Kick-off: small pipe inspection robot

University groups and small survey firms ask us for a small four-wheeled robot that drives untethered into sewers and drains too narrow for a person. Each buyer fits it out for one water company's network with their own software. They will open it, reprogram it and change worn wheels in the back of a van. We expect to build 20 a year.

It has to:
- drive into pipes of 160 mm bore and come back out. It need not turn round in the smallest ones.
- stay within 120 mm long, 85 mm wide and 75 mm high, and under 250 g, so that one hand can place it in a pipe mouth.
- straddle debris 14 mm high on a flat floor.
- hold 80 mm/s on the level, even on a low battery, and climb 15° dry and 8° wet.
- run for one hour at 2.5 W on a 3.7 V supply, charged from the 5 V micro-USB leads that buyers carry.
- send wide-angle pictures ahead over Wi-Fi, by its own light, and keep them on board when the radio drops out.
- report the distance to obstacles ahead and to both sides, heading and tilt, sound, and wheel travel in steps of 1 mm or finer.
- stand damp air, drips and splashes. It will not wade.
- take a 10 N knock on any one wheel.
- start and stop by a finger from outside. Wheels must change without opening the body, and stored pictures must come out with only the cover off.

Cost: aim for €300 a robot in made and bought parts, with no more than €500 of tooling for the whole product.

We are a small instrument builder with a lathe, a mill, a sheet-metal corner and filament and resin printers. Suppliers nearby do powder printing, gear cutting, laser cutting, injection and rubber moulding, investment and die casting, extrusions and circuit board assembly.

## Design

**What the pipe asks of the drive**

I design for 198 g, a weight of 1.94 N. On the 15° slope the pull is 1.94 × sin 15° = 0.50 N. With 50 mm wheels that is 0.0063 N m for each side. Steering asks more. I steer by running the two sides at different speeds, because steered wheels would add pivots and a third actuator. The wheels then scrub sideways. At a friction of 0.8 a side slips at 0.97 × 0.8 × 0.025 = 0.02 N m, so that is the working torque.

One motor for each wheel is the obvious layout. A micro gearmotor with its encoder is 29.5 mm long, so two back to back take 59 mm. At the full 85 mm width, after hubs, wheels, screw heads and walls, the body is just 59 mm wide inside. Nothing is left for play, and two more motors work against the €300. So I use two gearmotors, one a side, lying lengthwise side by side and facing forward on one bracket. A pair of bought mitre gears turns each drive onto the front axle, and spur gears carry it to the rear.

The gearmotor is a 6 V type with a 298:1 gearbox, 75 rpm at 6 V. On 3.7 V it gives 46 rpm, or 120 mm/s. At 3.0 V it still gives 98 mm/s unloaded. A 1000:1 gearbox of the same motor would fall to about 29 mm/s.

On 3.7 V I expect 0.17 N m at stall, and the acetal mitre teeth cannot take that. At 0.05 N m the tooth force is 0.05 / 0.0033 = 15.2 N, and the root stress is 15.2 / (2 × 0.41 × 0.33) = 56 MPa against a yield of 65. The motor bridge therefore limits each motor to 0.15 A in hardware, which gives about 0.05 N m. That is still 2.5 times the slipping torque.

**Five gears between two wheels**

The wheelbase is 55 mm. Three equal gears in a row would each be 28.5 mm across, and their teeth would hang 10.75 mm above the ground, under the 14 mm of debris. Three idlers allow smaller gears. In a straight line, though, neighbours need 55 teeth between them at module 0.5, and the body's floor, with its inside at 18 mm, leaves room for only 26 each. I keep 24 teeth on the axles and the middle idler, and raise two 40-tooth idlers by 8.2 mm. Four meshes turn both wheels the same way at the same speed.

The gears are 4 mm wide, in a 4.5 mm channel between two 1.5 mm walls. The Ø3 axles turn directly in these walls, whose mid-planes are 6 mm apart. A 10 N knock square to the axle acts 8.25 mm outside the outer wall's mid-plane and puts 24 N on that bore, or 24 / (3 × 1.5) = 5.3 MPa. Greased nylon, which yields at about 45 MPa, takes that, so I leave out ball bearings. The axle sees 83 N mm in that wall, or 31 MPa in a round 3 mm section. Its weakest place is the hub's cross-pin hole, with 58 N mm on about 1 mm³, or 58 MPa. A knock sideways at the tread makes 10 × 25 = 250 N mm there, or 250 MPa. Annealed 303 yields at about 240, so the axles are turned from cold-drawn 303 with a certified yield of at least 350 MPa. It is slower to machine, and it stands damp air. The same knock puts 250 / 6 = 42 N on each bore, or 9.3 MPa, which the nylon takes.

**Stacking the rest under 75 mm**

The underside stands at 16.5 mm. On the 1.5 mm floor sits the motor bracket, 14.4 mm high to its deck. Above it come foam tape, the 9 mm cell, an insulating film and 1.4 mm of free height for the pouch to swell. The electronics bracket starts at 43.5 mm. It carries the main board, a bought camera controller plugged in above it, and a bought inertial board on top. The roof ends at 67 mm.

The same bracket reaches forward to the nose with the camera and two lamps. A small carrier board holds three range sensors, one looking ahead and one 30° to each side. The main board has the microphone, the charger and the motor bridges. The encoders give 12 counts × 298 = 3,576 a wheel turn, or 0.04 mm of travel.

The run switch sits in the tail with its lever 4 mm out, still inside the wheels' length. A bung closes the charging port.

**Making twenty**

The €500 for tooling rules out injection moulds for the body, so the structure is printed. The chassis, both brackets, the hubs and the wheel cores are PA12 nylon. It bears the axles, takes press fits and lets screws form their own threads. The chassis bores are reamed in line after printing. The shell has no threads or bearings and is printed in tough resin, with its screws running into steel nuts in the chassis.

The axles and pins are turned from stainless rod and the spur gears are hobbed from acetal. The one rubber mould goes to the wheels. Two-part polyurethane is poured cold round a printed six-spoked core, with 30 tread blocks 2 mm deep. A bare nylon rim would save the mould, but I would not trust it to grip on the wet slope. Motors, mitre gears, camera, controller, inertial board, lamps and cell are bought.

**Leads, assembly and service**

No lead crosses a moving joint. The two six-wire motor leads rise at the rear and run forward inside slanted guards, which keep them off the large gears. The camera ribbon passes under the range carrier's sockets.

Each hub is pressed and pinned to its axle at the bench. The gears are laid in their channels, the small ones on ribs, and the axles and pins go in from outside. The motor bracket is lowered in and slid 2.4 mm forward on two pegs, which brings the mitre gears into mesh, and is screwed from below. Then come the cell, the electronics and the shell. Three screws outside free a wheel. Four screws and one small plug free the shell, and then the memory card pulls out to the rear.

**Check against the brief**

- 160 mm bore: met. The wheels ride 7.8 mm above the lowest point of the pipe, so the roof is 75 mm up. A turn on the spot there can tip it over, so it reverses out, with nothing looking behind. I estimate that it turns in bores from 290 mm, to be tested.
- Size: met, 105 × 73 × 67 mm over wheels and screw heads against 120 × 85 × 75. Mass: met, 198 g against 250.
- Debris: met, 16.5 mm against 14.
- Speed: to be tested under load. The 98 mm/s unloaded at 3.0 V leaves 18 % for drag.
- Slopes: the torque is there; grip, dry and wet, is to be tested.
- One hour at 2.5 W: to be tested. The cell holds 3.7 × 0.75 = 2.8 Wh, or 1.1 h when new, so ageing soon uses up the margin. To keep the hour, a larger cell must find room before release.
- 3.7 V supply: met, with one cell. USB charging: open until the micro-B socket, not in the model yet, is placed within the plug's reach. At 0.21 A a charge takes 3.6 h or more.
- Pictures, Wi-Fi and storage: met, with a lens sold as 160°. The wheels show at the sides of the picture. Whether two 0.2 W lamps give enough light is to be tested.
- Ranges: met ahead; missed to the sides, since the outer sensors look only 30° off ahead and nothing looks square to the side. Before release those two must be turned square, with a new carrier board and new windows in the shell. Turned where they stand, their slots would cut into the front sensor's, so new places for them and their leads have to be worked out, and whether they see clear over the wheels. The model does not have this change yet. Tilt: met, by the inertial board's accelerometers. Heading: to be tested, since the compass sits above the motors' magnets. Wheel travel: met, 0.04 mm against 1. Sound: to be tested, since the microphone sits inside the shell.
- Damp air, drips and splashes: to be tested. The sensor windows are open, so I rely on varnished boards, the bung and two drains.
- 10 N knock: square to the axle, axles and bores hold by the sums above. Sideways at the tread they hold too, the cold-drawn axles with 250 MPa at the pin hole against a yield of 350, and the bores with 9.3 MPa. Along the tread it is missed: 10 × 0.025 = 0.25 N m is five times the mitre teeth's 0.05. Before release each motor's mitre gear needs a slipping coupling set below that. The wheel and its screws, with only 3 mm of thread, and the set screws that keep the front axles in are to be tested.
- Finger switch and access to the pictures: met. Wheel change: met for access, but how many changes the formed threads in the hubs will stand is to be tested. Reprogramming: not shown; a way in to the main board's processor has to be worked out.
- €300 and €500: not costed; suppliers' prices are needed before release. Printing, two motors instead of four, plain bores and bought modules serve them.

Some weak spots stay open. The current limit does not absorb the rotor's own spin, so a dead stop at full speed with the body held can still overload the mitre teeth; the slipping coupling must cure that too. The printed hub bores scatter by more than their interference, and the cross pin holds a loose one. The inertial board's screws have only 2.4 mm of thread. There is no brake, only gearbox friction and a shorted bridge, to be tested on a slope. The switches stop the drives but do not isolate the cell; only its plug does, so buyers must be told to pull it before work inside.

design.py (build123d, millimetres) builds the pieces and their assembly, and ends with product, the parts list, where each made piece names the folder of its shop programs. Its other words: bodies: what moves as one, the first standing still; joins: how the copies of a body hold; joints: a tree, each at 0 in the pose drawn; flexible: thin and springy; stops: copies that meet at the end of a range; couples: gears, screws, belts and cables; rolls: how it runs on the floor; cables: drawn only; order: each copy with the way it comes from, and how far; show: about six seconds of the product at work; along: threaded on before the wire is fixed; yearly: how many are made in a year; spec: the ratings, loads, sizes and flows of such a product; drives: what moves each axis. Part 1 of 2:

FILE: design.py
"""Palm-sized skid-steered pipe inspection robot. The nose points to -x; the left side is -y."""

from math import acos, atan2, cos, degrees, hypot, pi, radians, sin, sqrt, tan

from build123d import *


SIDES = {"left": -1, "right": 1}
BASE = (Align.CENTER, Align.CENTER, Align.MIN)
HANG = (Align.CENTER, Align.CENTER, Align.MAX)

# Screws
M2, M2_CLEAR, M2_PILOT, M2_SINK = 2, 2.2, 1.7, 4.5  # screws form their own thread in pilot holes, in printed nylon only
M16, M16_CLEAR = 1.6, 1.8
NUT_AF, NUT_H, NUT_PLAY, SUNK_HEAD = 4, 1.6, 0.1, 1.24
LEAD_IN = 0.3

# Wheels and hubs
WHEEL_D, WHEEL_T = 50, 4
TREADS, TREAD_DEPTH, TREAD_GAP, TREAD_EDGE = 30, 2, 2.4, 0.25
WHEEL_PCD = 7.5
CORE_D, CORE_T, CORE_RIB, CORE_SPOKES = 39, 2, 1.2, 6  # cast into the wheel
CORE_HUB_D, CORE_SLEEVE_D = 12.5, 3.8  # the sleeves take the screws' clamp
HUB_FLANGE = 3
HUB_NECK, HUB_BOSS_D, HUB_LOBE_D, HUB_WAIST_D = 2.4, 5.2, 4, 7.3
HUB_L = HUB_FLANGE + HUB_NECK
HUB_PIN, HUB_PIN_D, HUB_PIN_L, HUB_PIN_WALL = 3.8, 1, 5, 0.2  # a spring pin, ISO 8752, so far from the wheel, locks hub and axle
AXLE_Z = WHEEL_D / 2
WHEELBASE = 55

# Gears and shafts
MODULE, PRESSURE_ANGLE, BACKLASH = 0.5, 20, 0.06
SMALL_TEETH, LARGE_TEETH, GEAR_W = 24, 40, 4
GEAR_CENTRES = MODULE * (SMALL_TEETH + LARGE_TEETH) / 2
IDLER_X = WHEELBASE / 4
IDLER_Z = AXLE_Z + sqrt(GEAR_CENTRES**2 - IDLER_X**2)
AXLE_D, PIN_D, FLAT_DEPTH = 3, 4, 0.5
FRONT_AXLE_L, REAR_AXLE_L = 21, 15
RUNNING, SLIDING, PRESS = 0.07, 0.03, 0.07  # play of the bearings; play of D bores and spigots; interference in the nylon
END_PLAY = 0.1  # at the hub, and at the mitre gear, where it is set with a feeler
PIN_STEP = 0.5  # the idlers' pins are so much thinner in the inner wall, and stop on it
CLIP_GROOVE_D, CLIP_GROOVE_W, CLIP_D, CLIP_T, CLIP_GAP, CLIP_PLAY = 1.9, 0.55, 4.5, 0.5, 1.6, 0.3  # DIN 6799, on the rear axles
MITRE_TEETH, MITRE_FACE, MITRE_HUB_D = 16, 2, 7
MITRE_BACK, MITRE_SCREW = 10.3, 7.6  # from the apex of the cones
FRONT_PHASE = 126  # direction of the front axles' flats, from +x toward +z

# Chassis
TUB_L, TUB_W, TUB_H, TUB_R, WALL = 75, 50, 20, 8, 1.5
TUB_Z = 16.5  # ground clearance
CHANNEL = 4.5
INNER_WALL_TOP, INNER_WALL_END = 42, 12  # length of its level top; its height at the end walls
LAP = 6.5
NOTCH_W, NOTCH_H = 32.6, 1.5
SHELL_SCREW_Y, SHELL_SCREW_RISE, NUT_BOX = 21.5, 4, 2.6
FLOOR_SCREWS = [(-20, 0), (24, -12), (24, 12)]
PEGS, PEG_D, PEG_PLAY, PEG_RUN = [(-8, 0), (18, 0)], 3, 0.2, 2.4  # guide the motor bracket into mesh
SEAT_X, SEAT_L, SEAT_W, SEAT_GAP = 3.4, 1.2, 2.5, 0.35  # ribs that hold a small gear until its shaft is in
DRAIN_D = 3.5
GEAR_Y = TUB_W / 2 - WALL - CHANNEL / 2
PIN_L = CHANNEL + 2 * WALL
INNER_Y = TUB_W / 2 - PIN_L  # inner face of the inner walls
WHEEL_Y = TUB_W / 2 + END_PLAY + HUB_L  # inner face of the wheels, and outer end of the axles
HUB_FLAT, GEAR_FLAT = HUB_L - LEAD_IN, HUB_L + END_PLAY + WALL  # between its two flats an axle is round, in the outer wall
CLIP_GROOVE = WHEEL_Y - INNER_Y + CLIP_PLAY  # from the axle's outer end
SHELL_Z = TUB_Z + TUB_H - LAP
SHELL_SCREW_Z = SHELL_Z + SHELL_SCREW_RISE
# x, z and diameter of the five shafts of a side, front to rear
SHAFTS = [(k * IDLER_X, IDLER_Z, PIN_D) if k % 2 else (k * IDLER_X, AXLE_Z, AXLE_D) for k in range(-2, 3)]

# Shell, from its lower edge
SHELL_L, SHELL_W, SHELL_H = 77, 52, 37
SHELL_PLAY, SHELL_CORNER, EDGE_R = 0.2, 0.9, 1.5
SKIRT_H, ARCH_H, ARCH_R, ARCH_BLEND = 9.5, 17.5, 14.2, 1.5
RELIEF_L, RELIEF_H, RELIEF_R = 64, 3, 7.5
CABIN_W, ROOF_W, ROOF_BEVEL = 44, 36, 5
FACE_W, CHEEK_L = 27, 18.5
VISOR_Z, VISOR_L = 34, 10
TAIL_X, TAIL_ANGLE, TAIL_R = 30.5, 24.5, 10
NOSE_W, NOSE_H, NOSE_L = 38, 22, 14
SHOULDER_W, SHOULDER_DROP, SHOULDER_CROWN = 5, 5, 0.75
WINDOW_W, WINDOW_H, WINDOW_Z = 32, 12, 12.8
SLOT_H, SLOT_L = 10.5, 14.2
PORT_W, PORT_H, PORT_R, PORT_RIM, PORT_L = 12, 9, 2, 1.2, 3  # passes a USB plug's grip
BUNG_GRIP, BUNG_LIP, BUNG_T, BUNG_TAB = 0.3, 0.6, 1, 3
EYE_Z = SHELL_Z + WINDOW_Z

# Gearmotors: N20 size, face 12 x 10 with two M1.6 threads 9 apart, 3 mm D shaft
MOTOR_X, MOTOR_Y = -13, INNER_Y - END_PLAY - MITRE_BACK
MOTOR_W, MOTOR_H, GEARBOX_L, CAN_L, END_CAP = 12, 10, 9, 15, 1.3
MOTOR_SCREWS, MOTOR_THREAD, MOTOR_BOSS_D = 9, 1.5, 3.9
MOTOR_SHAFT_L = 9.27  # uncut, as sold, so that it reaches under the mitre gear's set screw
GEARBOX_PLATE, GEARBOX_MIDDLE = 0.8, 5.2
GEARBOX_PILLAR, GEARBOX_PIN = (3.9, 3), (-2.7, 2.6)
ENCODER_BACK, ENCODER_T, ENCODER_TOP = 25.6, 0.8, 7.2
MAGNET_BACK, MAGNET_D, MAGNET_T = 27.5, 7.6, 2
MOTOR_RATIO = 298

# Motor bracket, from the tub's floor
BRACKET_Z = TUB_Z + WALL
BRACKET_W, BRACKET_H, BRACKET_FOOT, BRACKET_REAR, BRACKET_DECK_END = 30, 14.4, -22.5, 27, 10.5
MOTOR_PLAY, BOSS_TOP = 0.2, 3
COLLAR_D, COLLAR_L, COLLAR_SLOT = 7.5, 2.5, 3.4
POST_X, POST_L, POST_T = 1.9, 5, 2
EAR_Y, EAR_REACH, EAR_T = 18, 20, 2
EAR_BOSS, TAB_BOSS = 1, 1.4  # lengthen the threads downward
DECK_WINDOW = (-10, 7.3, 3.8, 10.4)
BASE_WINDOWS = [(MOTOR_X, -2.2, 3.8, 12), (0.8, 8.6, 3.8, 12), (12, 23.8, 3.8, 12)]

# Cell
CELL_L, CELL_W, CELL_T, CELL_X = 43, 25, 9, 2  # size 902543
TAPE_W, TAPE_T = 24, 0.5  # pads the whole underside, above the encoders too
GUARD_SHEET, GUARD_OVER = 0.2, 1  # insulates the top from the pins above it
CELL_SWELL = 1.4
CELL_Z = BRACKET_Z + BRACKET_H + TAPE_T
POST_H = BRACKET_H + TAPE_T + CELL_T + GUARD_SHEET + CELL_SWELL

# Electronics bracket, from the top of the motor bracket's posts
FRAME_Z = BRACKET_Z + POST_H
FRAME_Y, RAIL_Y, RAIL_T = 16, 11.3, 2
KNEE_X, KNEE_R = -25.8, 6.2
NOSE_X, NOSE_Z, CRADLE_L = -36.8, -6.7, 5.6
GANTRY_X, GANTRY_T, GANTRY_Z, MAST_X, MAST_W = -30.1, 1.8, 5.6, -22.6, 5
TAB_X, TAB_Z, MAST_STEP = -25.6, 17.2, 0.8
UPRIGHT_Y, BEAM_Z, BRIDGE_Z, BRIDGE_T = 13.1, 12.6, 16, 1.4
BOARD_PLAY = 0.3
IMU_PAD_D, IMU_PAD_H = 4.4, 1  # lengthen the threads upward, so that no screw reaches down to the memory card
GUARD_TIP, GUARD_T = (12.2, 12), 2.2

# Boards
BOARD_W = 27
MAIN_FRONT, MAIN_L, MAIN_T = -12.8, 42, 1
HEADER_PITCH, HEADER_PINS, HEADER_Y, HEADER_X = 2.54, 8, 11.43, 8.3
SOCKET_H, PIN_HOLE, PIN_W = 5, 1, 0.64
PIN_CROP = 4.4  # the camera controller's pins, 6 as sold, are cropped to this before it is plugged in
TAIL_CROP = 0.7  # the sockets' tails are cropped to this under the board after soldering
ESP_FRONT, ESP_L, PCB_T = -18, 40, 1.6
CARD_X, CARD_SLOT_W, RIBBON_X = 6.6, 14.2, -6
RIBBON_MOUTH, RIBBON_BEND = -1.4, 1  # the socket opens toward the card slot
IMU_L, IMU_W, IMU_HOLES = 25.4, 17.8, (20.32, 12.7)
IMU_X = POST_X + IMU_L / 2
MAIN_Z = FRAME_Z + RAIL_T
MAIN_TOP = MAIN_Z + MAIN_T
ESP_Z = MAIN_TOP + SOCKET_H + HEADER_PITCH
IMU_Z = FRAME_Z + BRIDGE_Z + IMU_PAD_H
CARRIER_Z = FRAME_Z + TAB_Z
MAIN_REAR = MAIN_FRONT + MAIN_L
BUTTON_X, BUTTON_D, BUTTON_L, BUTTON_RISE, BUTTON_STROKE = 23, 9.5, 4.5, 2.1, 0.8
BUTTON_Y = -BOARD_W / 2 - 1
USB_Y, CELL_SOCKET_Y, MICROPHONE = -3.6, 7.6, (12, -5)
BOARD_SCREW, SMT_NUT_D, SMT_NUT_H = (7.2, -7), 4.35, 2
HEAD_RECESS = 0.4  # keeps the screw's head off the cell
PORT_Z = MAIN_TOP + 1.3

# Run switch, in the shell's tail under the port
RUN_W, RUN_H, RUN_DEPTH, RUN_PIN_L = 11.6, 4, 5, 3.2
RUN_LEVER_W, RUN_LEVER_H, RUN_LEVER_L, RUN_STROKE = 2.5, 2, 4, 2.5
RUN_PLAY, RUN_RIM, RUN_FLOOR = 0.1, 0.9, 1.2
RUN_X, RUN_Z = SHELL_L / 2 + WALL - RUN_DEPTH, 39.7  # the middle of its base

# Range carrier, from its screw
CARRIER_HALF = [(-12.5, 10.5), (1.8, 17.2), (4.3, 17.2), (8, 13.4), (8, 6.1), (21.5, 6.1)]
CARRIER_SLOT_L, CARRIER_SLOT_W = 16.8, 1.9  # takes a board 10% over its thickness
RANGE_ANGLE = 30
RANGE_SLOTS = [(-8.4, 0, 180), (-0.2, -8.3, 180 + RANGE_ANGLE), (-0.2, 8.3, 180 - RANGE_ANGLE)]  # x, y, line of sight
RANGE_W, RANGE_H, RANGE_DROP = 15, 10.5, 5.8
RANGE_PADS, RANGE_PITCH, RANGE_SCALLOP = 8, 1.6, 1

# Camera and lamps
LENS_D, LENS_L, NECK_D, NECK_L, HOLDER_D, HOLDER_L, CAMERA_W, CAMERA_T = 10, 3.3, 7.4, 2.2, 8.6, 2, 9, 2.2
LAMP_Y, LAMP_D, LAMP_T, LAMP_CHIP, LAMP_LIP = 10.5, 9.4, 1.4, 5, 1.6
SEAT_PLAY, LAMP_PLAY = 0.1, 0.3

# Connectors: JST SH side entry at 1 mm pitch, JST PH at 2 mm
SH_DEPTH, SH_H, SH_POCKET, SH_PITCH, PLUG_OUT, WIRE_D = 4.25, 2.9, 3, 1, 2, 0.55
PH_W, PH_DEPTH, PH_H, PH_POCKET = 7.9, 7.6, 5.5, 4.5
CELL_LEADS = {"red": -1, "black": 1}  # across the plug: plus is contact 1, toward -y
CONTACT_GRIP = 0.04  # plugs and pins spread their sockets by this much
# x and y of the mouth, and the way it faces
MOTOR_SOCKETS = [(-7.8, side * (BOARD_W / 2 - 0.6), side * 90) for side in SIDES.values()]
BUS_SOCKET = (MAIN_FRONT + 0.7, -3.4, 180)
LAMP_SOCKET = (MAIN_FRONT + 0.7, 4, 180)
CELL_SOCKET = (MAIN_REAR - 0.7, CELL_SOCKET_Y, 0)
RUN_SOCKET = (MAIN_REAR - 0.7, -10, 0)  # under the board
CARRIER_SOCKETS = [(15.3, side * 5.6, side * 90) for side in SIDES.values()]  # ahead of the ribbon socket, to let the ribbon by


def block(x0, x1, y0, y1, z0, z1, mode=Mode.ADD):
    """A box between two corners, in the part that is being built."""
    with Locations(((x0 + x1) / 2, (y0 + y1) / 2, (z0 + z1) / 2)):
        Box(abs(x1 - x0), abs(y1 - y0), abs(z1 - z0), mode=mode)


def rod(d, z0, z1, *places, mode=Mode.ADD):
    """Upright cylinders from z0 to z1, in the part that is being built."""
    with Locations(*[(x, y, (z0 + z1) / 2) for x, y in places or [(0, 0)]]):
        Cylinder(d / 2, abs(z1 - z0), mode=mode)


def rod_x(d, x0, x1, *places, mode=Mode.ADD):
    """Lengthwise cylinders from x0 to x1, at places (y, z)."""
    with Locations(*[((x0 + x1) / 2, y, z) for y, z in places]):
        Cylinder(d / 2, abs(x1 - x0), rotation=(0, 90, 0), mode=mode)


def polar(r, angle):
    return r * cos(radians(angle)), r * sin(radians(angle))


def d_section(d):
    """A shaft's section, with its flat toward +x."""
    with BuildSketch() as section:
        Circle(d / 2)
        with Locations((d - FLAT_DEPTH, 0)):
            Rectangle(d, d, mode=Mode.SUBTRACT)
    return section.sketch


def half_tooth(r, pitch_r):
    """Half the angle that an involute tooth covers at radius r."""
    base_r = pitch_r * cos(radians(PRESSURE_ANGLE))
    involute = lambda radius: tan(a := acos(min(base_r / radius, 1))) - a
    return degrees((pi * MODULE / 2 - BACKLASH) / (2 * pitch_r) + involute(pitch_r) - involute(r))


def spur_section(teeth):
    """A spur gear's outline, with a tooth on +x."""
    pitch_r = MODULE * teeth / 2
    root_r, tip_r = pitch_r - 1.25 * MODULE, pitch_r + MODULE
    start_r = root_r + 0.55 * MODULE
    with BuildSketch() as section:
        with BuildLine():
            for k in range(teeth):
                at = lambda r, side, n=k: polar(r, 360 * n / teeth + side * half_tooth(r, pitch_r))
                for side in (-1, 1):
                    ThreePointArc(at(start_r, side), at(pitch_r, side), at(tip_r, side))
                RadiusArc(at(tip_r, 1), at(tip_r, -1), tip_r)
                ThreePointArc(at(start_r, 1), at(root_r, 0, k + 0.5), at(start_r, -1, k + 1))
        make_face()
    return section.sketch


# ---------------------------------------------------------------- body


def wall_bores():
    """x, z, and the diameters in the outer and the inner wall, of a side's five bores."""
    return [(x, z, d + RUNNING, d + RUNNING) if abs(x) == WHEELBASE / 2 else (x, z, d - PRESS, d - PIN_STEP) for x, z, d in SHAFTS]


def make_chassis():
    half_l, half_w = TUB_L / 2, TUB_W / 2
    with BuildPart() as chassis:
        Box(TUB_L, TUB_W, TUB_H, align=BASE)
        fillet(chassis.edges().filter_by(Axis.Y).group_by(Axis.Z)[0], TUB_R)
        # two inner walls close the gear channels
        with BuildPart(mode=Mode.SUBTRACT) as room:
            with Locations((0, 0, WALL)):
                Box(TUB_L - 2 * WALL, TUB_W - 2 * WALL, TUB_H, align=BASE)
            fillet(room.edges().filter_by(Axis.Y).group_by(Axis.Z)[0], TUB_R - WALL)
            inner_y = half_w - 1.5 * WALL - CHANNEL
            with BuildSketch(Plane.XZ.offset(inner_y), Plane.XZ.offset(-inner_y)):
                Polygon((-half_l, 0), (half_l, 0), (half_l, INNER_WALL_END), (INNER_WALL_TOP / 2, TUB_H),
                        (-INNER_WALL_TOP / 2, TUB_H), (-half_l, INNER_WALL_END), align=None)
            extrude(amount=WALL / 2, both=True, mode=Mode.SUBTRACT)
        # nuts for the shell's screws drop into pockets behind the end walls
        screw_z = SHELL_SCREW_Z - TUB_Z
        screws = [(side * SHELL_SCREW_Y, screw_z) for side in SIDES.values()]
        for end in (-1, 1):
            wall = Plane.YZ.offset(end * (half_l - WALL))
            for side in SIDES.values():
                block(end * (half_l - WALL), end * (half_l - WALL - NUT_BOX), side * (INNER_Y + 1), side * (half_w - WALL), screw_z - 3.3, screw_z + 1.5)
            with BuildSketch(wall):
                with Locations(*screws):
                    RegularPolygon((NUT_AF + NUT_PLAY) / 2, 6, major_radius=False, rotation=90)
                    Rectangle(NUT_AF + NUT_PLAY, LAP, align=(Align.CENTER, Align.MIN))
            extrude(amount=-end * (NUT_H + NUT_PLAY), mode=Mode.SUBTRACT)
            rod_x(M2_CLEAR, end * half_l, end * (half_l - WALL - NUT_BOX), *screws, mode=Mode.SUBTRACT)
        # two ribs under each small gear; the large gears lie on the small ones
        with BuildSketch(Plane.XZ.offset(GEAR_Y), Plane.XZ.offset(-GEAR_Y)):
            with Locations(*[(x + way * SEAT_X, WALL - 0.5) for x, _, _ in SHAFTS[::2] for way in (-1, 1)]):
                Rectangle(SEAT_L, 2, align=(Align.CENTER, Align.MIN))
            with Locations(*[(x, z - TUB_Z) for x, z, _ in SHAFTS[::2]]):
                Circle(MODULE * (SMALL_TEETH + 2) / 2 + SEAT_GAP, mode=Mode.SUBTRACT)
        extrude(amount=SEAT_W / 2, both=True)
        # the shell's corners stand on four ledges
        with BuildSketch(Plane.XY.offset(TUB_H - LAP)):
            with GridLocations(TUB_L, TUB_W, 2, 2):
                RegularPolygon(WALL, 4)
        extrude(amount=LAP, mode=Mode.SUBTRACT)
        # notch under the camera cradle
        with Locations((-half_l, 0, TUB_H)):
            Box(2 * WALL, NOTCH_W, NOTCH_H, align=HANG, mode=Mode.SUBTRACT)
        # in line through both walls: plain bearings for the axles, and seats for the idlers' pins
        for side in SIDES.values():
            for x, z, outer_d, inner_d in wall_bores():
                with Locations(Plane((x, side * half_w, z - TUB_Z), z_dir=(0, -side, 0))):
                    Cylinder(inner_d / 2, PIN_L + 1, align=BASE, mode=Mode.SUBTRACT)
                    Cylinder(outer_d / 2, WALL + 1, align=BASE, mode=Mode.SUBTRACT)
                    Cone(outer_d / 2 + LEAD_IN, outer_d / 2, LEAD_IN, align=BASE, mode=Mode.SUBTRACT)
        # a drain under each inner wall empties the channel and the tub
        rod(DRAIN_D, 0, 2 * WALL, *[(IDLER_X, side * inner_y) for side in SIDES.values()], mode=Mode.SUBTRACT)
        # slots for the motor bracket's pegs
        with BuildSketch():
            with Locations(*[(x + PEG_RUN / 2, y) for x, y in PEGS]):
                SlotCenterToCenter(PEG_RUN, PEG_D + PEG_PLAY)
        extrude(amount=WALL, mode=Mode.SUBTRACT)
        # countersunk from below, so that no head takes from the ground clearance
        with Locations(*[Plane((x, y, 0), z_dir=(0, 0, -1)) for x, y in FLOOR_SCREWS]):
            CounterSinkHole(M2_CLEAR / 2, M2_SINK / 2, depth=2 * WALL, counter_sink_angle=90)
    return chassis.part


def cheek(side, z=0):
    """Upright plane of a slanted front wall of the shell: its origin at the face, x running back, z pointing out."""
    way = Vector(CHEEK_L, side * (CABIN_W - FACE_W) / 2, 0).normalized()
    return Plane((-SHELL_L / 2, side * FACE_W / 2, z), x_dir=way, z_dir=(-abs(way.Y), side * way.X, 0))


def shell_form(inset):
    """The shell as a solid body, or, inset by its wall, the room inside."""
    half_l, half_w, front = SHELL_L / 2 - inset, SHELL_W / 2 - inset, -SHELL_L / 2 + inset
    deck, arch_z, low = SKIRT_H - inset, ARCH_H - ARCH_R, -inset
    with BuildPart() as skirt:
        # the arches clear the large gears
        with BuildSketch(Plane.XZ) as side_view:
            with Locations((0, low)):
                Rectangle(2 * half_l, deck - low, align=(Align.CENTER, Align.MIN))
            with Locations((0, arch_z)):
                SlotCenterToCenter(2 * IDLER_X, 2 * (ARCH_R - inset))
            with Locations((0, low)):
                Rectangle(SHELL_L, ARCH_R, align=(Align.CENTER, Align.MAX), mode=Mode.SUBTRACT)
            fillet([v for v in side_view.vertices() if abs(v.Y - deck) < 0.01 and abs(v.X) < half_l - 1], ARCH_BLEND + inset)
        extrude(amount=half_w, both=True)
        # the nose round the camera window
        with Locations((front, 0, deck)):
            Box(NOSE_L, NOSE_W - 2 * inset, SHELL_H - deck, align=(Align.MIN, Align.CENTER, Align.MIN))
        if not inset:
            fillet([e for e in skirt.edges() if abs(abs(e.center().Y) - NOSE_W / 2) < 0.01 and e.bounding_box().max.Z < SHELL_H - 1], EDGE_R)
            outer = [f for f in skirt.faces() if abs(abs(f.center().X) - half_l) < 0.01 or abs(abs(f.center().Y) - half_w) < 0.01]
            fillet([e for f in outer for e in f.edges() if SKIRT_H - WALL < e.center().Z < SHELL_H - 1], EDGE_R)
        split(bisect_by=Plane.XY.offset(NOSE_H - inset), keep=Keep.BOTTOM)
        # its shoulders fall away from the cheeks
        for side in SIDES.values():
            wall = cheek(side)
            sag = 1.25 * inset
            with BuildSketch(Plane(wall.origin + Vector(0, 0, NOSE_H - sag), x_dir=wall.z_dir, z_dir=wall.z_dir.cross(Vector(0, 0, 1)))):
                with BuildLine():
                    ThreePointArc((0, 0), (SHOULDER_W / 2, SHOULDER_CROWN - SHOULDER_DROP / 2), (SHOULDER_W, -SHOULDER_DROP))
                    Polyline((SHOULDER_W, -SHOULDER_DROP), (SHOULDER_W, 3), (0, 3), (0, 0))
                make_face()
            extrude(amount=1.2 * NOSE_L, dir=wall.x_dir, mode=Mode.SUBTRACT)
    with BuildPart() as cabin:
        # upright flanks, joined by round corners to the sloping tail
        lean = radians(TAIL_ANGLE)
        with BuildSketch(Plane((TAIL_X, 0, SHELL_H), x_dir=(cos(lean), 0, sin(lean)), z_dir=(-sin(lean), 0, cos(lean)))):
            with Locations((-inset, 0)):
                RectangleRounded(1.5 * SHELL_L, CABIN_W - 2 * inset, TAIL_R - inset, align=(Align.MAX, Align.CENTER))
        extrude(amount=SHELL_L, both=True)
        split(bisect_by=Plane.XY.offset(SHELL_H - inset), keep=Keep.BOTTOM)
        split(bisect_by=Plane.XY.offset(deck - 1), keep=Keep.TOP)
        split(bisect_by=Plane.YZ.offset(front), keep=Keep.TOP)
        for side in SIDES.values():
            bevel = Plane((0, side * ROOF_W / 2, SHELL_H), z_dir=(0, side * ROOF_BEVEL, (CABIN_W - ROOF_W) / 2))
            split(bisect_by=bevel.offset(-inset), keep=Keep.BOTTOM)
        if not inset:
            fillet([e for e in cabin.edges() if e.bounding_box().min.Z > SHELL_H - ROOF_BEVEL - 0.1 and e.center().X > front + 1], EDGE_R)
        for side in SIDES.values():
            split(bisect_by=cheek(side).offset(-inset), keep=Keep.BOTTOM)
            if not inset:
                fillet([e for e in cabin.edges() if abs(cheek(side).to_local_coords(e.center()).Z) < 0.01
                        and e.bounding_box().min.Z > SHELL_H - ROOF_BEVEL - 1 and e.bounding_box().size.Z > 0.05], 1)
        visor = Plane((-SHELL_L / 2, 0, VISOR_Z), z_dir=(VISOR_Z - SHELL_H, 0, VISOR_L))
        split(bisect_by=visor.offset(-inset), keep=Keep.BOTTOM)
        # the tail is cut off flush with the skirt's rear face
        split(bisect_by=Plane.YZ.offset(half_l), keep=Keep.BOTTOM)
    return skirt.part + cabin.part


def make_shell():
    with BuildPart() as shell:
        add(shell_form(0))
        # the cheeks blend into the deck, between the nose and the arches
        with BuildPart():
            for side in SIDES.values():
                wall, blend = cheek(side, SKIRT_H), ARCH_H - SKIRT_H
                start = (NOSE_W - FACE_W) / 2 / abs(wall.x_dir.Y)
                with BuildSketch(Plane(wall.origin + wall.x_dir * start, x_dir=wall.z_dir, z_dir=wall.z_dir.cross(Vector(0, 0, 1)))):
                    with Locations((-0.1, -0.1)):
                        Rectangle(blend, blend, align=(Align.MIN, Align.MIN))
                    with Locations((blend - 0.05, blend - 0.05)):
                        Circle(blend, mode=Mode.SUBTRACT)
                extrude(amount=hypot(CHEEK_L, (CABIN_W - FACE_W) / 2) - start - 0.2, dir=wall.x_dir)
            Box(SHELL_L, SHELL_W - 2 * EDGE_R - 0.2, 2 * SHELL_H, mode=Mode.INTERSECT)
        with BuildSketch():
            with GridLocations(SHELL_L, SHELL_W, 2, 2):
                RegularPolygon(SHELL_CORNER, 4)
        extrude(amount=SKIRT_H, mode=Mode.SUBTRACT)
        add(shell_form(WALL), mode=Mode.SUBTRACT)
        # rebate that laps the tub
        with BuildSketch() as rebate:
            Rectangle(TUB_L + 2 * SHELL_PLAY, TUB_W + 2 * SHELL_PLAY)
            chamfer(rebate.vertices(), WALL - SHELL_PLAY)
        extrude(amount=LAP, mode=Mode.SUBTRACT)
        block(-TUB_L / 2 - SHELL_PLAY, 0, -NOTCH_W / 2, NOTCH_W / 2, LAP, SKIRT_H - WALL, Mode.SUBTRACT)
        # relief over the hubs
        with BuildSketch(Plane.XZ):
            with Locations((0, RELIEF_H - RELIEF_R)):
                SlotCenterToCenter(RELIEF_L - 2 * sqrt(RELIEF_R**2 - (RELIEF_R - RELIEF_H) ** 2), 2 * RELIEF_R)
        extrude(amount=SHELL_W, both=True, mode=Mode.SUBTRACT)
        # camera window
        with BuildSketch(Plane.YZ.offset(-SHELL_L / 2)):
            with Locations((0, WINDOW_Z)):
                SlotOverall(WINDOW_W, WINDOW_H)
        extrude(amount=WALL, mode=Mode.SUBTRACT)
        # the range sensors look out under the visor, ahead and through both cheeks
        slot_z = NOSE_H + SLOT_H / 2
        with Locations((-SHELL_L / 2, 0, slot_z)):
            Box(4 * WALL, FACE_W, SLOT_H, mode=Mode.SUBTRACT)
        for side in SIDES.values():
            with BuildSketch(cheek(side, slot_z)):
                SlotOverall(2 * SLOT_L, SLOT_H)
            extrude(amount=2 * WALL, both=True, mode=Mode.SUBTRACT)
        # port for the charging plug, with an upright land for its bung
        for rim, mode in ((PORT_RIM, Mode.ADD), (0, Mode.SUBTRACT)):
            with BuildSketch(Plane.YZ.offset(SHELL_L / 2)):
                with Locations((USB_Y, PORT_Z - SHELL_Z)):
                    RectangleRounded(PORT_W + 2 * rim, PORT_H + 2 * rim, PORT_R + rim)
            extrude(amount=-PORT_L if rim else -2 * PORT_L, mode=mode)
        # pocket for the run switch: its floor takes the finger's push
        with Locations(Plane((RUN_X, USB_Y, RUN_Z - SHELL_Z), x_dir=(0, 1, 0), z_dir=(1, 0, 0))):
            width, height = RUN_W + 2 * RUN_PLAY, RUN_H + 2 * RUN_PLAY
            with Locations((0, 0, -RUN_FLOOR)):
                Box(width + 2 * RUN_RIM, height + 2 * RUN_RIM, RUN_FLOOR + RUN_DEPTH, align=BASE)
            Box(width, height, RUN_DEPTH, align=BASE, mode=Mode.SUBTRACT)
            Box(2 * RUN_STROKE + 2, RUN_H / 2, RUN_FLOOR, align=HANG, mode=Mode.SUBTRACT)
        # pads with a lead-in close the play under the four screws
        for end in (-1, 1):
            with BuildSketch(Plane.YZ.offset(end * TUB_L / 2)):
                with Locations((SHELL_SCREW_Y, SHELL_SCREW_RISE), (-SHELL_SCREW_Y, SHELL_SCREW_RISE)):
                    Circle(M2)
            extrude(amount=end * SHELL_PLAY, taper=-70)
        with BuildSketch(Plane.YZ):
            with Locations((SHELL_SCREW_Y, SHELL_SCREW_RISE), (-SHELL_SCREW_Y, SHELL_SCREW_RISE)):
                Circle(M2_CLEAR / 2)
        extrude(amount=SHELL_L, both=True, mode=Mode.SUBTRACT)
    return shell.part


def make_motor_bracket():
    half_w, face, axis_z = BRACKET_W / 2, MOTOR_X - WALL, AXLE_Z - BRACKET_Z
    base_top, deck_under = axis_z - MOTOR_H / 2 - MOTOR_PLAY, axis_z + MOTOR_H / 2 + MOTOR_PLAY
    motors = [(side * MOTOR_Y, axis_z) for side in SIDES.values()]
    nut_x, nut_top, toe_w = FLOOR_SCREWS[0][0], BOSS_TOP, 2.9
    with BuildPart() as bracket:
        # base, motor plate, deck and the web between the motors
        block(face, BRACKET_REAR, -half_w, half_w, 0, base_top)
        block(face, MOTOR_X, -half_w, half_w, 0, BRACKET_H)
        block(face, BRACKET_DECK_END, -half_w, half_w, deck_under, BRACKET_H)
        web = MOTOR_Y - MOTOR_W / 2 - MOTOR_PLAY
        block(MOTOR_X, DECK_WINDOW[1] + 1, -web, web, base_top, deck_under)
        # foot, scalloped under the mitre gears
        block(BRACKET_FOOT, face, -half_w, half_w, 0, 1)
        rod(10, 0, 1, *[(BRACKET_FOOT - 1.8, side * (MOTOR_Y + 0.6)) for side in SIDES.values()], mode=Mode.SUBTRACT)
        for side in SIDES.values():
            with BuildSketch(Plane.XZ.offset(-side * half_w)):
                Polygon((face - 6, 1), (face, 1), (face, axis_z + 0.5), align=None)
            extrude(amount=side * 0.9)
            for x0, x1, y0, y1 in BASE_WINDOWS:
                block(x0, x1, side * y0, side * y1, 0, base_top, Mode.SUBTRACT)
            x0, x1, y0, y1 = DECK_WINDOW
            block(x0, x1, side * y0, side * y1, deck_under, BRACKET_H, Mode.SUBTRACT)
            # posts for the electronics, either side of the cell
            x0, x1 = POST_X - POST_L / 2, POST_X + POST_L / 2
            block(x0, x1, side * (half_w - POST_T), side * half_w, BRACKET_H, POST_H)
            block(x0, x1, side * half_w, side * EAR_REACH, POST_H - EAR_T, POST_H)
            with Locations((POST_X, side * EAR_Y, POST_H - EAR_T)):
                Cone(1.7, EAR_REACH - EAR_Y, EAR_BOSS, align=HANG)
            rod(M2_PILOT, POST_H - EAR_T - EAR_BOSS, POST_H, (POST_X, side * EAR_Y), mode=Mode.SUBTRACT)
        # toe with a nut trap
        with BuildSketch(Plane.XZ):
            Polygon((BRACKET_FOOT - 4, 0), (face, 0), (face, nut_top), (BRACKET_FOOT - 0.3, nut_top), (BRACKET_FOOT - 4, 0.4), align=None)
        extrude(amount=toe_w, both=True)
        # pegs under the base
        with Locations(*PEGS):
            Cylinder(PEG_D / 2, WALL - 2 * LEAD_IN, align=HANG)
            with Locations((0, 0, 2 * LEAD_IN - WALL)):
                Cone(PEG_D / 2 - LEAD_IN, PEG_D / 2, LEAD_IN, align=HANG)
        with BuildSketch(Plane.XY.offset(nut_top)):
            with Locations((nut_x, 0)):
                RegularPolygon((NUT_AF + NUT_PLAY) / 2, 6, major_radius=False)
        extrude(amount=-NUT_H, mode=Mode.SUBTRACT)
        rod(M2_CLEAR, 0, nut_top, FLOOR_SCREWS[0], mode=Mode.SUBTRACT)
        # screw bosses at the rear
        with Locations(*[(x, y, 0) for x, y in FLOOR_SCREWS[1:]]):
            Cylinder(2.6, base_top, align=BASE)
            with Locations((0, 0, base_top)):
                Cone(2.6, 2, BOSS_TOP - base_top, align=BASE)
        rod(M2_PILOT, 0, BOSS_TOP, *FLOOR_SCREWS[1:], mode=Mode.SUBTRACT)
        # collars behind the mitre gears, split for the motors' screws
        with BuildPart() as collars:
            rod_x(COLLAR_D - 0.6, face - COLLAR_L, face, *motors)
            with Locations(*[Plane((face, y, z), z_dir=(-1, 0, 0)) for y, z in motors]):
                Cone(COLLAR_D / 2 + 0.6, COLLAR_D / 2 - 0.3, 0.9, align=BASE)
            block(face - COLLAR_L, face, -half_w, half_w, axis_z - COLLAR_SLOT / 2, axis_z + COLLAR_SLOT / 2, Mode.SUBTRACT)
        rod_x(MOTOR_BOSS_D + 0.3, face - COLLAR_L, MOTOR_X, *motors, mode=Mode.SUBTRACT)
        rod_x(M16_CLEAR, face, MOTOR_X, *[(y + k * MOTOR_SCREWS / 2, z) for y, z in motors for k in (-1, 1)], mode=Mode.SUBTRACT)
    return bracket.part


def make_electronics_bracket():
    post0, post1, eye = POST_X - POST_L / 2, POST_X + POST_L / 2, EYE_Z - FRAME_Z
    floor, cradle_end, gantry_end = NOSE_Z + RAIL_T, NOSE_X + CRADLE_L, MAST_X + 2.3
    neck, lamp_seat = NOSE_X + LENS_L, LAMP_D / 2 + LAMP_PLAY / 2
    imu_rear = POST_X + IMU_L
    with BuildPart() as frame:
        for side in SIDES.values():
            # rail: runs forward over the cell and bends down to the nose
            with BuildSketch(Plane.XZ.offset(-side * FRAME_Y)) as rail:
                Polygon((post1, RAIL_T), (KNEE_X, RAIL_T), (KNEE_X, floor), (NOSE_X, floor), (NOSE_X, NOSE_Z),
                        (KNEE_X + RAIL_T, NOSE_Z), (KNEE_X + RAIL_T, 0), (post1, 0), align=None)
                fillet(rail.vertices().sort_by_distance((KNEE_X, RAIL_T))[0], KNEE_R)
                fillet(rail.vertices().sort_by_distance((KNEE_X + RAIL_T, 0))[0], KNEE_R - RAIL_T)
            extrude(amount=side * (FRAME_Y - RAIL_Y))
            # gantry leg, with a lug that ties it to the rail
            block(GANTRY_X, GANTRY_X + GANTRY_T, side * RAIL_Y, side * FRAME_Y, floor, GANTRY_Z)
            block(GANTRY_X, gantry_end, side * RAIL_Y, side * FRAME_Y, GANTRY_Z - GANTRY_T, GANTRY_Z)
            with Locations((gantry_end, side * (RAIL_Y + FRAME_Y) / 2, GANTRY_Z - 2.2)):
                Cylinder(2.2, FRAME_Y - RAIL_Y, rotation=(90, 0, 0))
                with Locations((0.6, 0, -0.6)):
                    Cylinder(0.6, FRAME_Y - RAIL_Y, rotation=(90, 0, 0), mode=Mode.SUBTRACT)
            # upright, ear and top beam
            block(post0, post1, side * UPRIGHT_Y, side * FRAME_Y, 0, BRIDGE_Z - BRIDGE_T)
            block(post0, post1, side * FRAME_Y, side * EAR_REACH, 0, EAR_T)
            rod(M2_CLEAR, 0, EAR_T, (POST_X, side * EAR_Y), mode=Mode.SUBTRACT)
            block(post1, imu_rear, side * UPRIGHT_Y, side * FRAME_Y, BEAM_Z, BRIDGE_Z - BRIDGE_T + 0.2)
            # slanted guard: keeps the motor lead off the large gear
            tip_x, tip_z = GUARD_TIP
            with BuildSketch(Plane.XZ.offset(-side * EAR_REACH)) as guard:
                Polygon((post1, 0), (post1 + 1.2, 0), (tip_x + 0.9, tip_z - 0.6), (tip_x - 0.6, tip_z + 0.4), (post1, EAR_T), align=None)
                fillet(guard.vertices().sort_by(Axis.Y)[-2:], 0.7)
            extrude(amount=side * GUARD_T)
            block(post1, post1 + 4, side * (FRAME_Y - 1.6), side * FRAME_Y, 4.6, 6)
            block(post1 + 2.4, post1 + 4, side * FRAME_Y, side * (EAR_REACH - GUARD_T + 0.5), 4.6, 6)
            # slots for the main board and the camera controller
            slot_y = side * (BOARD_W / 2 + BOARD_PLAY)
            block(post0, post1, 0, slot_y, RAIL_T, RAIL_T + MAIN_T + BOARD_PLAY, Mode.SUBTRACT)
            block(post0, post1, 0, slot_y, ESP_Z - FRAME_Z - BOARD_PLAY, ESP_Z - FRAME_Z + PCB_T + BOARD_PLAY, Mode.SUBTRACT)
        # cross bar under the boards, grooved for the sockets' pins
        block(post0, post1, -RAIL_Y, RAIL_Y, 0, RAIL_T)
        for side in SIDES.values():
            block(post0 - 6, post1, side * (HEADER_Y - 1.1), side * (HEADER_Y + 1.1), 1, RAIL_T, Mode.SUBTRACT)
        # a lug on it holds the main board
        block(post1, BOARD_SCREW[0], BOARD_SCREW[1] - 3, BOARD_SCREW[1] + 3, 0, RAIL_T)
        rod(6, 0, RAIL_T, BOARD_SCREW)
        rod(M2_SINK, 0, HEAD_RECESS, BOARD_SCREW, mode=Mode.SUBTRACT)
        with Locations(Plane((*BOARD_SCREW, HEAD_RECESS), z_dir=(0, 0, -1))):
            CounterSinkHole(M2_CLEAR / 2, M2_SINK / 2, depth=RAIL_T + 1, counter_sink_angle=90)
        # bridge for the inertial board
        block(POST_X, POST_X + POST_L, -FRAME_Y, FRAME_Y, BRIDGE_Z - BRIDGE_T, BRIDGE_Z)
        with BuildSketch(Plane.XZ):
            Polygon((imu_rear - POST_L, BRIDGE_Z - BRIDGE_T), (imu_rear + 2.4, BRIDGE_Z - BRIDGE_T), (imu_rear + 2.4, BRIDGE_Z - 0.5),
                    (imu_rear, BRIDGE_Z), (imu_rear - POST_L, BRIDGE_Z), align=None)
        extrude(amount=FRAME_Y, both=True)
        with BuildSketch(Plane.XY.offset(BEAM_Z)):
            with Locations((imu_rear + 2.4, FRAME_Y), (imu_rear + 2.4, -FRAME_Y)):
                RegularPolygon(1.2, 4)
        extrude(amount=BRIDGE_Z - BEAM_Z, mode=Mode.SUBTRACT)
        rod(IMU_PAD_D, BRIDGE_Z, BRIDGE_Z + IMU_PAD_H, *imu_screws())
        rod(M2_PILOT, BRIDGE_Z - BRIDGE_T, BRIDGE_Z + IMU_PAD_H, *imu_screws(), mode=Mode.SUBTRACT)
        # gantry beam, and the mast for the range carrier
        block(MAST_X, gantry_end, -RAIL_Y, RAIL_Y, GANTRY_Z - GANTRY_T, GANTRY_Z)
        block(MAST_X, gantry_end, -MAST_W / 2, MAST_W / 2, GANTRY_Z, TAB_Z - MAST_STEP)
        with BuildSketch(Plane.XY.offset(TAB_Z)) as tab:
            with Locations((MAST_X, 0)):
                Rectangle(MAST_X - TAB_X + 2.7, MAST_W, align=(Align.MAX, Align.CENTER))
            chamfer(tab.vertices().group_by(Axis.X)[0], 1.3)
        extrude(amount=-EAR_T)
        with Locations((TAB_X, 0, TAB_Z - EAR_T)):
            Cone(1.8, 2.3, TAB_BOSS, align=HANG)
        rod(M2_PILOT, TAB_Z - EAR_T - TAB_BOSS, TAB_Z, (TAB_X, 0), mode=Mode.SUBTRACT)
        # nose: three cradles on a floor
        block(NOSE_X, GANTRY_X + 3.6, -RAIL_Y, RAIL_Y, NOSE_Z, floor)
        block(NOSE_X, cradle_end, -FRAME_Y, FRAME_Y, floor, eye - 2.2)
        for side in SIDES.values():
            block(NOSE_X, cradle_end, side * LAMP_Y, side * FRAME_Y, floor, eye)
            with BuildSketch(Plane.YZ.offset(NOSE_X + LAMP_LIP)):  # horn over the lamp's rim
                with Locations((side * LAMP_Y, eye)):
                    Circle(FRAME_Y - LAMP_Y)
                with Locations((side * (LAMP_Y + LAMP_D / 2), eye + 0.9)):
                    Rectangle(LAMP_D / 2, 1.8, mode=Mode.INTERSECT)
            extrude(amount=CRADLE_L - LAMP_LIP)
            rod_x(2 * lamp_seat, NOSE_X + LAMP_LIP, cradle_end, (side * LAMP_Y, eye), mode=Mode.SUBTRACT)
            with Locations((NOSE_X, side * (LAMP_Y - 0.3), eye)):
                Box(LAMP_LIP, LAMP_CHIP + 1.4, LAMP_D - 0.8, align=(Align.MIN, Align.CENTER, Align.CENTER), mode=Mode.SUBTRACT)
        # a nick in the nose parts each lamp's cradle from the camera's
        with BuildSketch(Plane.XY.offset(NOSE_Z)):
            with Locations(*[(NOSE_X, side * (LENS_D / 2 + 0.6)) for side in SIDES.values()]):
                RegularPolygon(0.4, 4)
        extrude(amount=eye - NOSE_Z, mode=Mode.SUBTRACT)
        # the camera's neck lies between two horns, and is glued to them and to its cradle
        rod_x(LENS_D + 3 * SEAT_PLAY, NOSE_X, neck + SEAT_PLAY, (0, eye), mode=Mode.SUBTRACT)
        rod_x(NECK_D + 2 * SEAT_PLAY + 2, neck + SEAT_PLAY, neck + NECK_L - SEAT_PLAY, (0, eye))
        block(neck, neck + NECK_L, -(NECK_D + SEAT_PLAY) / 2, (NECK_D + SEAT_PLAY) / 2, eye, eye + LENS_D, Mode.SUBTRACT)
        rod_x(NECK_D + SEAT_PLAY, neck, neck + NECK_L, (0, eye), mode=Mode.SUBTRACT)
        rod_x(HOLDER_D + 2 * SEAT_PLAY, neck + NECK_L - SEAT_PLAY, neck + NECK_L + HOLDER_L, (0, eye), mode=Mode.SUBTRACT)
        back = neck + NECK_L + HOLDER_L
        block(back - 0.2, KNEE_X, -CAMERA_W / 2 - 0.2, CAMERA_W / 2 + 0.2, eye - CAMERA_W / 2 - SEAT_PLAY, eye, Mode.SUBTRACT)
    return frame.part


# ---------------------------------------------------------------- running gear


def wheel_screws():
    """Three places on the wheel's bolt circle; one lies opposite the axle's flat."""
    return [polar(WHEEL_PCD / 2, 60 + 120 * k) for k in range(3)]


def make_wheel_core():
    with BuildPart() as core:
        with BuildSketch(Plane.XY.offset(WHEEL_T / 2)):
            Circle(CORE_D / 2)
            Circle(CORE_D / 2 - CORE_RIB, mode=Mode.SUBTRACT)
            Circle(CORE_HUB_D / 2)
            with PolarLocations(0, CORE_SPOKES):
                Rectangle(CORE_D / 2 - CORE_RIB / 2, CORE_RIB, align=(Align.MIN, Align.CENTER))
        extrude(amount=CORE_T / 2, both=True)
        rod(CORE_SLEEVE_D, 0, WHEEL_T, *wheel_screws())
        rod(M2_CLEAR, 0, WHEEL_T, *wheel_screws(), mode=Mode.SUBTRACT)
    return core.part


def wheel_form():
    """The wheel's outside: a disc with tread blocks."""
    with BuildPart() as disc:
        with BuildSketch() as outline:
            Circle(WHEEL_D / 2)
            with PolarLocations(WHEEL_D / 2, TREADS, start_angle=180 / TREADS):
                Rectangle(2 * TREAD_DEPTH, TREAD_GAP, mode=Mode.SUBTRACT)
            fillet([v for v in outline.vertices() if hypot(v.X, v.Y) > (WHEEL_D - TREAD_DEPTH) / 2 and abs(v.Y) > 0.01], TREAD_EDGE)
        extrude(amount=WHEEL_T)
    return disc.part


def make_wheel():
    with BuildPart() as wheel:
        add(wheel_form())
        add(make_wheel_core(), mode=Mode.SUBTRACT)
        rod(CORE_SLEEVE_D, 0, WHEEL_T, *wheel_screws(), mode=Mode.SUBTRACT)
    return wheel.part


def make_hub():
    """The face toward the wheel lies on z = 0."""
    with BuildPart() as hub:
        with BuildSketch() as flange:
            Circle(HUB_WAIST_D / 2)
            with Locations(*wheel_screws()):
                Circle(HUB_LOBE_D / 2)
            fillet([v for v in flange.vertices() if abs(hypot(v.X, v.Y) - HUB_WAIST_D / 2) < 0.01 and abs(v.Y) > 0.01], 1)
        extrude(amount=-HUB_FLANGE)
        rod(HUB_BOSS_D, -HUB_L, 0)
        extrude(d_section(AXLE_D - PRESS), amount=-HUB_L, mode=Mode.SUBTRACT)
        with Locations((0, 0, -HUB_L)):
            Cone(AXLE_D / 2 + LEAD_IN, 0, AXLE_D / 2 + LEAD_IN, align=BASE, mode=Mode.SUBTRACT)
        rod_x(HUB_PIN_D, -HUB_BOSS_D, HUB_BOSS_D, (0, -HUB_PIN), mode=Mode.SUBTRACT)
        rod(M2_PILOT, -HUB_FLANGE, 0, *wheel_screws(), mode=Mode.SUBTRACT)
    return hub.part


def spur_gear(teeth, bore_d, keyed=False):
    """Its bore is round, or has a flat if it is keyed, and is countersunk from both faces."""
    mouth_r = bore_d / 2 + LEAD_IN
    with BuildPart() as gear:
        extrude(spur_section(teeth), amount=GEAR_W / 2, both=True)
        if keyed:
            extrude(d_section(bore_d), amount=GEAR_W / 2, both=True, mode=Mode.SUBTRACT)
        else:
            Hole(bore_d / 2)
        with Locations(*[Plane((0, 0, way * GEAR_W / 2), z_dir=(0, 0, -way)) for way in (-1, 1)]):
            Cone(mouth_r, mouth_r - 1, 1, align=BASE, mode=Mode.SUBTRACT)
    return gear.part


def make_small_gear():
    return spur_gear(SMALL_TEETH, AXLE_D + SLIDING, keyed=True)

# The idlers' bores are round, so that they turn on standing pins and no flat scrapes the chassis
def make_middle_gear():
    return spur_gear(SMALL_TEETH, AXLE_D + RUNNING)


def make_large_gear():
    return spur_gear(LARGE_TEETH, PIN_D + RUNNING)


def axle(length, grooved=False):
    """Its outer end lies on z = 0. One flat takes the hub, the other the gears."""
    with BuildPart() as shaft:
        Cylinder(AXLE_D / 2, length, align=HANG)
        chamfer(shaft.edges().filter_by(GeomType.CIRCLE), LEAD_IN)
        if grooved:
            rod(AXLE_D, -CLIP_GROOVE - CLIP_GROOVE_W, -CLIP_GROOVE, mode=Mode.SUBTRACT)
            rod(CLIP_GROOVE_D, -CLIP_GROOVE - CLIP_GROOVE_W, -CLIP_GROOVE)
        for start, end in ((0, HUB_FLAT), (GEAR_FLAT, length)):
            block(AXLE_D / 2 - FLAT_DEPTH, AXLE_D, -AXLE_D, AXLE_D, -end, -start, Mode.SUBTRACT)
        rod_x(HUB_PIN_D, -AXLE_D, AXLE_D, (0, -HUB_PIN), mode=Mode.SUBTRACT)
    return shaft.part


def make_front_axle():
    return axle(FRONT_AXLE_L)


def make_rear_axle():
    return axle(REAR_AXLE_L, grooved=True)


def standing_pin(d):
    """An idler turns on it. Its outer end lies on z = 0; its flat faces away from the teeth's push, and holds grease."""
    with BuildPart() as pin:
        rod(d, WALL - PIN_L, 0)
        rod(d - PIN_STEP - SLIDING, -PIN_L, 0)
        ends = pin.edges().filter_by(GeomType.CIRCLE).sort_by(Axis.Z)
        chamfer([ends[0], ends[-1]], LEAD_IN)
        block(d / 2 - FLAT_DEPTH, d, -d, d, -PIN_L, 0, Mode.SUBTRACT)
    return pin.part


def make_middle_pin():
    return standing_pin(AXLE_D)


def make_idler_pin():
    return standing_pin(PIN_D)


def make_mitre_gear():
    """Stock moulded gear; the apex of its cone lies at the origin, a tooth and the set screw on +x."""
    pitch_r = MODULE * MITRE_TEETH / 2
    cone = pitch_r * sqrt(2)
    toe = 1 - MITRE_FACE / cone
    on_back = lambda rise, share=1: (share * (pitch_r + rise / sqrt(2)), share * (pitch_r - rise / sqrt(2)))
    root, tip = -1.25 * MODULE, MODULE
    with BuildPart() as gear:
        with BuildSketch(Plane.XZ):
            Polygon((AXLE_D / 2, on_back(root, toe)[1]), on_back(root, toe), on_back(tip, toe), on_back(tip),
                    (MITRE_HUB_D / 2, 2 * pitch_r - MITRE_HUB_D / 2), (MITRE_HUB_D / 2, MITRE_BACK), (AXLE_D / 2, MITRE_BACK), align=None)
        revolve(axis=Axis.Z)
        # a tooth space is that of the equivalent spur gear on the back cone, and tapers to the apex
        with BuildPart(mode=Mode.PRIVATE) as space:
            for share in (1.05, 0.55):
                def at(rise, side):
                    along, across = polar(cone + rise, degrees(pi * MODULE / 2 / cone) - half_tooth(cone + rise, cone) + 0.25)
                    return share * side * across, share * (along - cone)
                with BuildSketch(Plane((share * pitch_r, 0, share * pitch_r), x_dir=(0, -1, 0), z_dir=(1, 0, 1))):
                    with BuildLine():
                        for side in (-1, 1):
                            ThreePointArc(at(root, side), at(0, side), at(1.2 * tip, side))
                        Line(at(root, -1), at(root, 1))
                        Line(at(1.2 * tip, -1), at(1.2 * tip, 1))
                    make_face()
            loft(ruled=True)
        with PolarLocations(0, MITRE_TEETH, start_angle=180 / MITRE_TEETH):
            add(space.part, mode=Mode.SUBTRACT)
        rod_x(M2, 0, MITRE_HUB_D, (0, MITRE_SCREW), mode=Mode.SUBTRACT)
    return gear.part


# ---------------------------------------------------------------- gearmotor, face on z = 0, shaft toward +z


def both_ways(place):
    return place, (-place[0], -place[1])


def fine_teeth(d, count):
    """A gearbox wheel's outline"""
    with BuildSketch() as wheel:
        Polygon(*[polar(d / 2 - 0.3 * (k % 2), 180 * k / count) for k in range(2 * count)], align=None)
    return wheel.sketch


def make_gearbox():
    with BuildPart() as gearbox:
        for top in (0, -GEARBOX_MIDDLE, GEARBOX_PLATE - GEARBOX_L):
            with BuildSketch(Plane.XY.offset(top)):
                RectangleRounded(MOTOR_W, MOTOR_H, 0.8)
            extrude(amount=-GEARBOX_PLATE)
        rod(2.6, -GEARBOX_L, 0, *both_ways(GEARBOX_PILLAR))
        rod(MOTOR_BOSS_D, 0, 0.6)
        rod(2.4, -MOTOR_THREAD, 0, *both_ways((MOTOR_SCREWS / 2, 0)))
        rod(M16, -MOTOR_THREAD, 0, *both_ways((MOTOR_SCREWS / 2, 0)), mode=Mode.SUBTRACT)
        rod(AXLE_D + 0.04, -GEARBOX_L, 1, mode=Mode.SUBTRACT)
        rod(1, -GEARBOX_L, 0, *both_ways(GEARBOX_PIN), mode=Mode.SUBTRACT)
        with Locations(*both_ways(GEARBOX_PILLAR)):  # cross recesses of the pillars' screws
            Box(1.8, 0.4, 0.5, align=HANG, mode=Mode.SUBTRACT)
            Box(0.4, 1.8, 0.5, align=HANG, mode=Mode.SUBTRACT)
    return gearbox.part


def make_gear_cluster():
    with BuildPart() as cluster:
        rod(1, -GEARBOX_L, 0)
        for top, d, count in ((-2.9, 4.2, 18), (-4.1, 4.2, 18), (-6.4, 4.4, 20)):
            extrude(fine_teeth(d, count).moved(Pos(0, 0, top)), amount=-0.7)
    return cluster.part


def make_output_shaft():
    with BuildPart() as shaft:
        rod(AXLE_D, -GEARBOX_MIDDLE - GEARBOX_PLATE, MOTOR_SHAFT_L)
        chamfer(shaft.edges().sort_by(Axis.Z)[-1], LEAD_IN)
        block(AXLE_D / 2 - FLAT_DEPTH, AXLE_D, -AXLE_D, AXLE_D, 1, MOTOR_SHAFT_L, Mode.SUBTRACT)
        extrude(fine_teeth(6.2, 24).moved(Pos(0, 0, -1)), amount=-1.5)
    return shaft.part


def make_motor_can():
    end = -GEARBOX_L - CAN_L
    with BuildPart() as can:
        with BuildSketch(Plane.XY.offset(-GEARBOX_L)):
            Circle(MOTOR_W / 2)
            Rectangle(MOTOR_W, MOTOR_H, mode=Mode.INTERSECT)
        extrude(amount=-CAN_L)
        # the end cap's seam, and the notches where the can is crimped over it
        with BuildSketch(Plane.XY.offset(end + END_CAP)):
            Rectangle(2 * MOTOR_W, 2 * MOTOR_H)
            Circle(MOTOR_W / 2 - 0.2, mode=Mode.SUBTRACT)
            with GridLocations(0, 2 * MOTOR_H - 0.4, 1, 2):
                Rectangle(MOTOR_W, MOTOR_H)
        extrude(amount=0.2, mode=Mode.SUBTRACT)
        with Locations(*[(x, y, end) for x, y in both_ways((MOTOR_W / 2, 0))]):
            Box(1.6, 2, END_CAP, align=BASE, mode=Mode.SUBTRACT)
        # two stops for the magnets are pressed into each flat
        with BuildSketch(Plane.XZ.offset(MOTOR_H / 2), Plane.XZ.offset(-MOTOR_H / 2)):
            with Locations(*[(x, -GEARBOX_L - CAN_L / 2 + END_CAP) for x in (-1.6, 1.6)]):
                SlotOverall(5.5, 0.9, rotation=90)
        extrude(amount=0.2, both=True, mode=Mode.SUBTRACT)
        rod(5, end - 1.2, end)
        for x, _ in both_ways((3.5, 0)):  # terminals
            block(x - 0.15, x + 0.15, -0.75, 0.75, -ENCODER_BACK, end)
        rod(7.6, end + 2, -GEARBOX_L - 1, mode=Mode.SUBTRACT)
        rod(1.04, end - 2, -GEARBOX_L, mode=Mode.SUBTRACT)
    return can.part


def make_motor_rotor():
    with BuildPart() as rotor:
        rod(1, -MAGNET_BACK - MAGNET_T, -GEARBOX_MIDDLE - 1.1)
        rod(7.2, -GEARBOX_L - CAN_L + 2.2, -GEARBOX_L - 1.2)
        extrude(fine_teeth(2.6, 11).moved(Pos(0, 0, -GEARBOX_MIDDLE - 1.1)), amount=-1.5)
    return rotor.part


def make_encoder_board():
    with BuildPart() as board:
        with BuildSketch(Plane.XY.offset(-ENCODER_BACK)) as outline:
            with Locations((0, -MAGNET_D / 2)):
                Rectangle(10.6, ENCODER_TOP + MAGNET_D / 2, align=(Align.CENTER, Align.MIN))
            chamfer(outline.vertices(), 1)
            Circle(1, mode=Mode.SUBTRACT)
            with Locations((0, ENCODER_TOP), *both_ways((5.3, 0))):  # scallops of its panel
                Circle(0.9, mode=Mode.SUBTRACT)
        extrude(amount=-ENCODER_T)
        with Locations(*[(*polar(3.2, angle), -ENCODER_BACK - ENCODER_T) for angle in (225, 315)]):  # Hall sensors
            Box(2, 2, 0.6, align=HANG)
    return board.part


def make_encoder_magnet():
    with BuildPart() as magnet:
        rod(MAGNET_D, -MAGNET_BACK - MAGNET_T, -MAGNET_BACK)
        rod(1, -MAGNET_BACK - MAGNET_T, -MAGNET_BACK, mode=Mode.SUBTRACT)
    return magnet.part


# ---------------------------------------------------------------- boards and modules


def header_pins():
    return [(HEADER_X + (k - (HEADER_PINS - 1) / 2) * HEADER_PITCH, side * HEADER_Y) for side in SIDES.values() for k in range(HEADER_PINS)]


def imu_screws():
    return [(IMU_X + i * IMU_HOLES[0] / 2, j * IMU_HOLES[1] / 2) for i in (-1, 1) for j in (-1, 1)]


def make_main_board():
    with BuildPart() as board:
        block(MAIN_FRONT, MAIN_REAR, -BOARD_W / 2, BOARD_W / 2, 0, MAIN_T)
        rod(M2_CLEAR, 0, MAIN_T, BOARD_SCREW, mode=Mode.SUBTRACT)
        rod(PIN_HOLE, 0, MAIN_T, *header_pins(), mode=Mode.SUBTRACT)
        rod(0.5, 0, MAIN_T, MICROPHONE, mode=Mode.SUBTRACT)  # sound port
    return board.part


def make_range_carrier():
    with BuildPart() as carrier:
        with BuildSketch() as outline:
            Polygon(*[(x, -y) for x, y in CARRIER_HALF], *CARRIER_HALF[::-1], align=None)
            fillet([v for v in outline.vertices() if (round(v.X, 2), round(abs(v.Y), 2)) == CARRIER_HALF[4]], 0.6)  # the router's radius
            for x, y, sight in RANGE_SLOTS:
                with Locations((x, y)):
                    SlotOverall(CARRIER_SLOT_L, CARRIER_SLOT_W, rotation=sight + 90, mode=Mode.SUBTRACT)
            Circle(M2_CLEAR / 2, mode=Mode.SUBTRACT)
        extrude(amount=PCB_T)
    return carrier.part


def make_range_board():
    """Its upper edge lies on y = 0; the sensor looks along +z."""
    with BuildPart() as board:
        with BuildSketch():
            Rectangle(RANGE_W, RANGE_H, align=(Align.CENTER, Align.MAX))
            with Locations((0, -RANGE_H)):
                with GridLocations(RANGE_PITCH, 0, RANGE_PADS, 1):
                    Circle(RANGE_SCALLOP / 2, mode=Mode.SUBTRACT)
        extrude(amount=PCB_T)
    return board.part


def make_range_sensor():
    with BuildPart() as sensor:
        Box(4.9, 2.5, 1.55, align=BASE)
        with Locations((-1.45, 0, 1.55), (1.45, 0, 1.55)):  # emitter and receiver
            Box(1.4, 1.8, 0.15, align=HANG, mode=Mode.SUBTRACT)
    return sensor.part
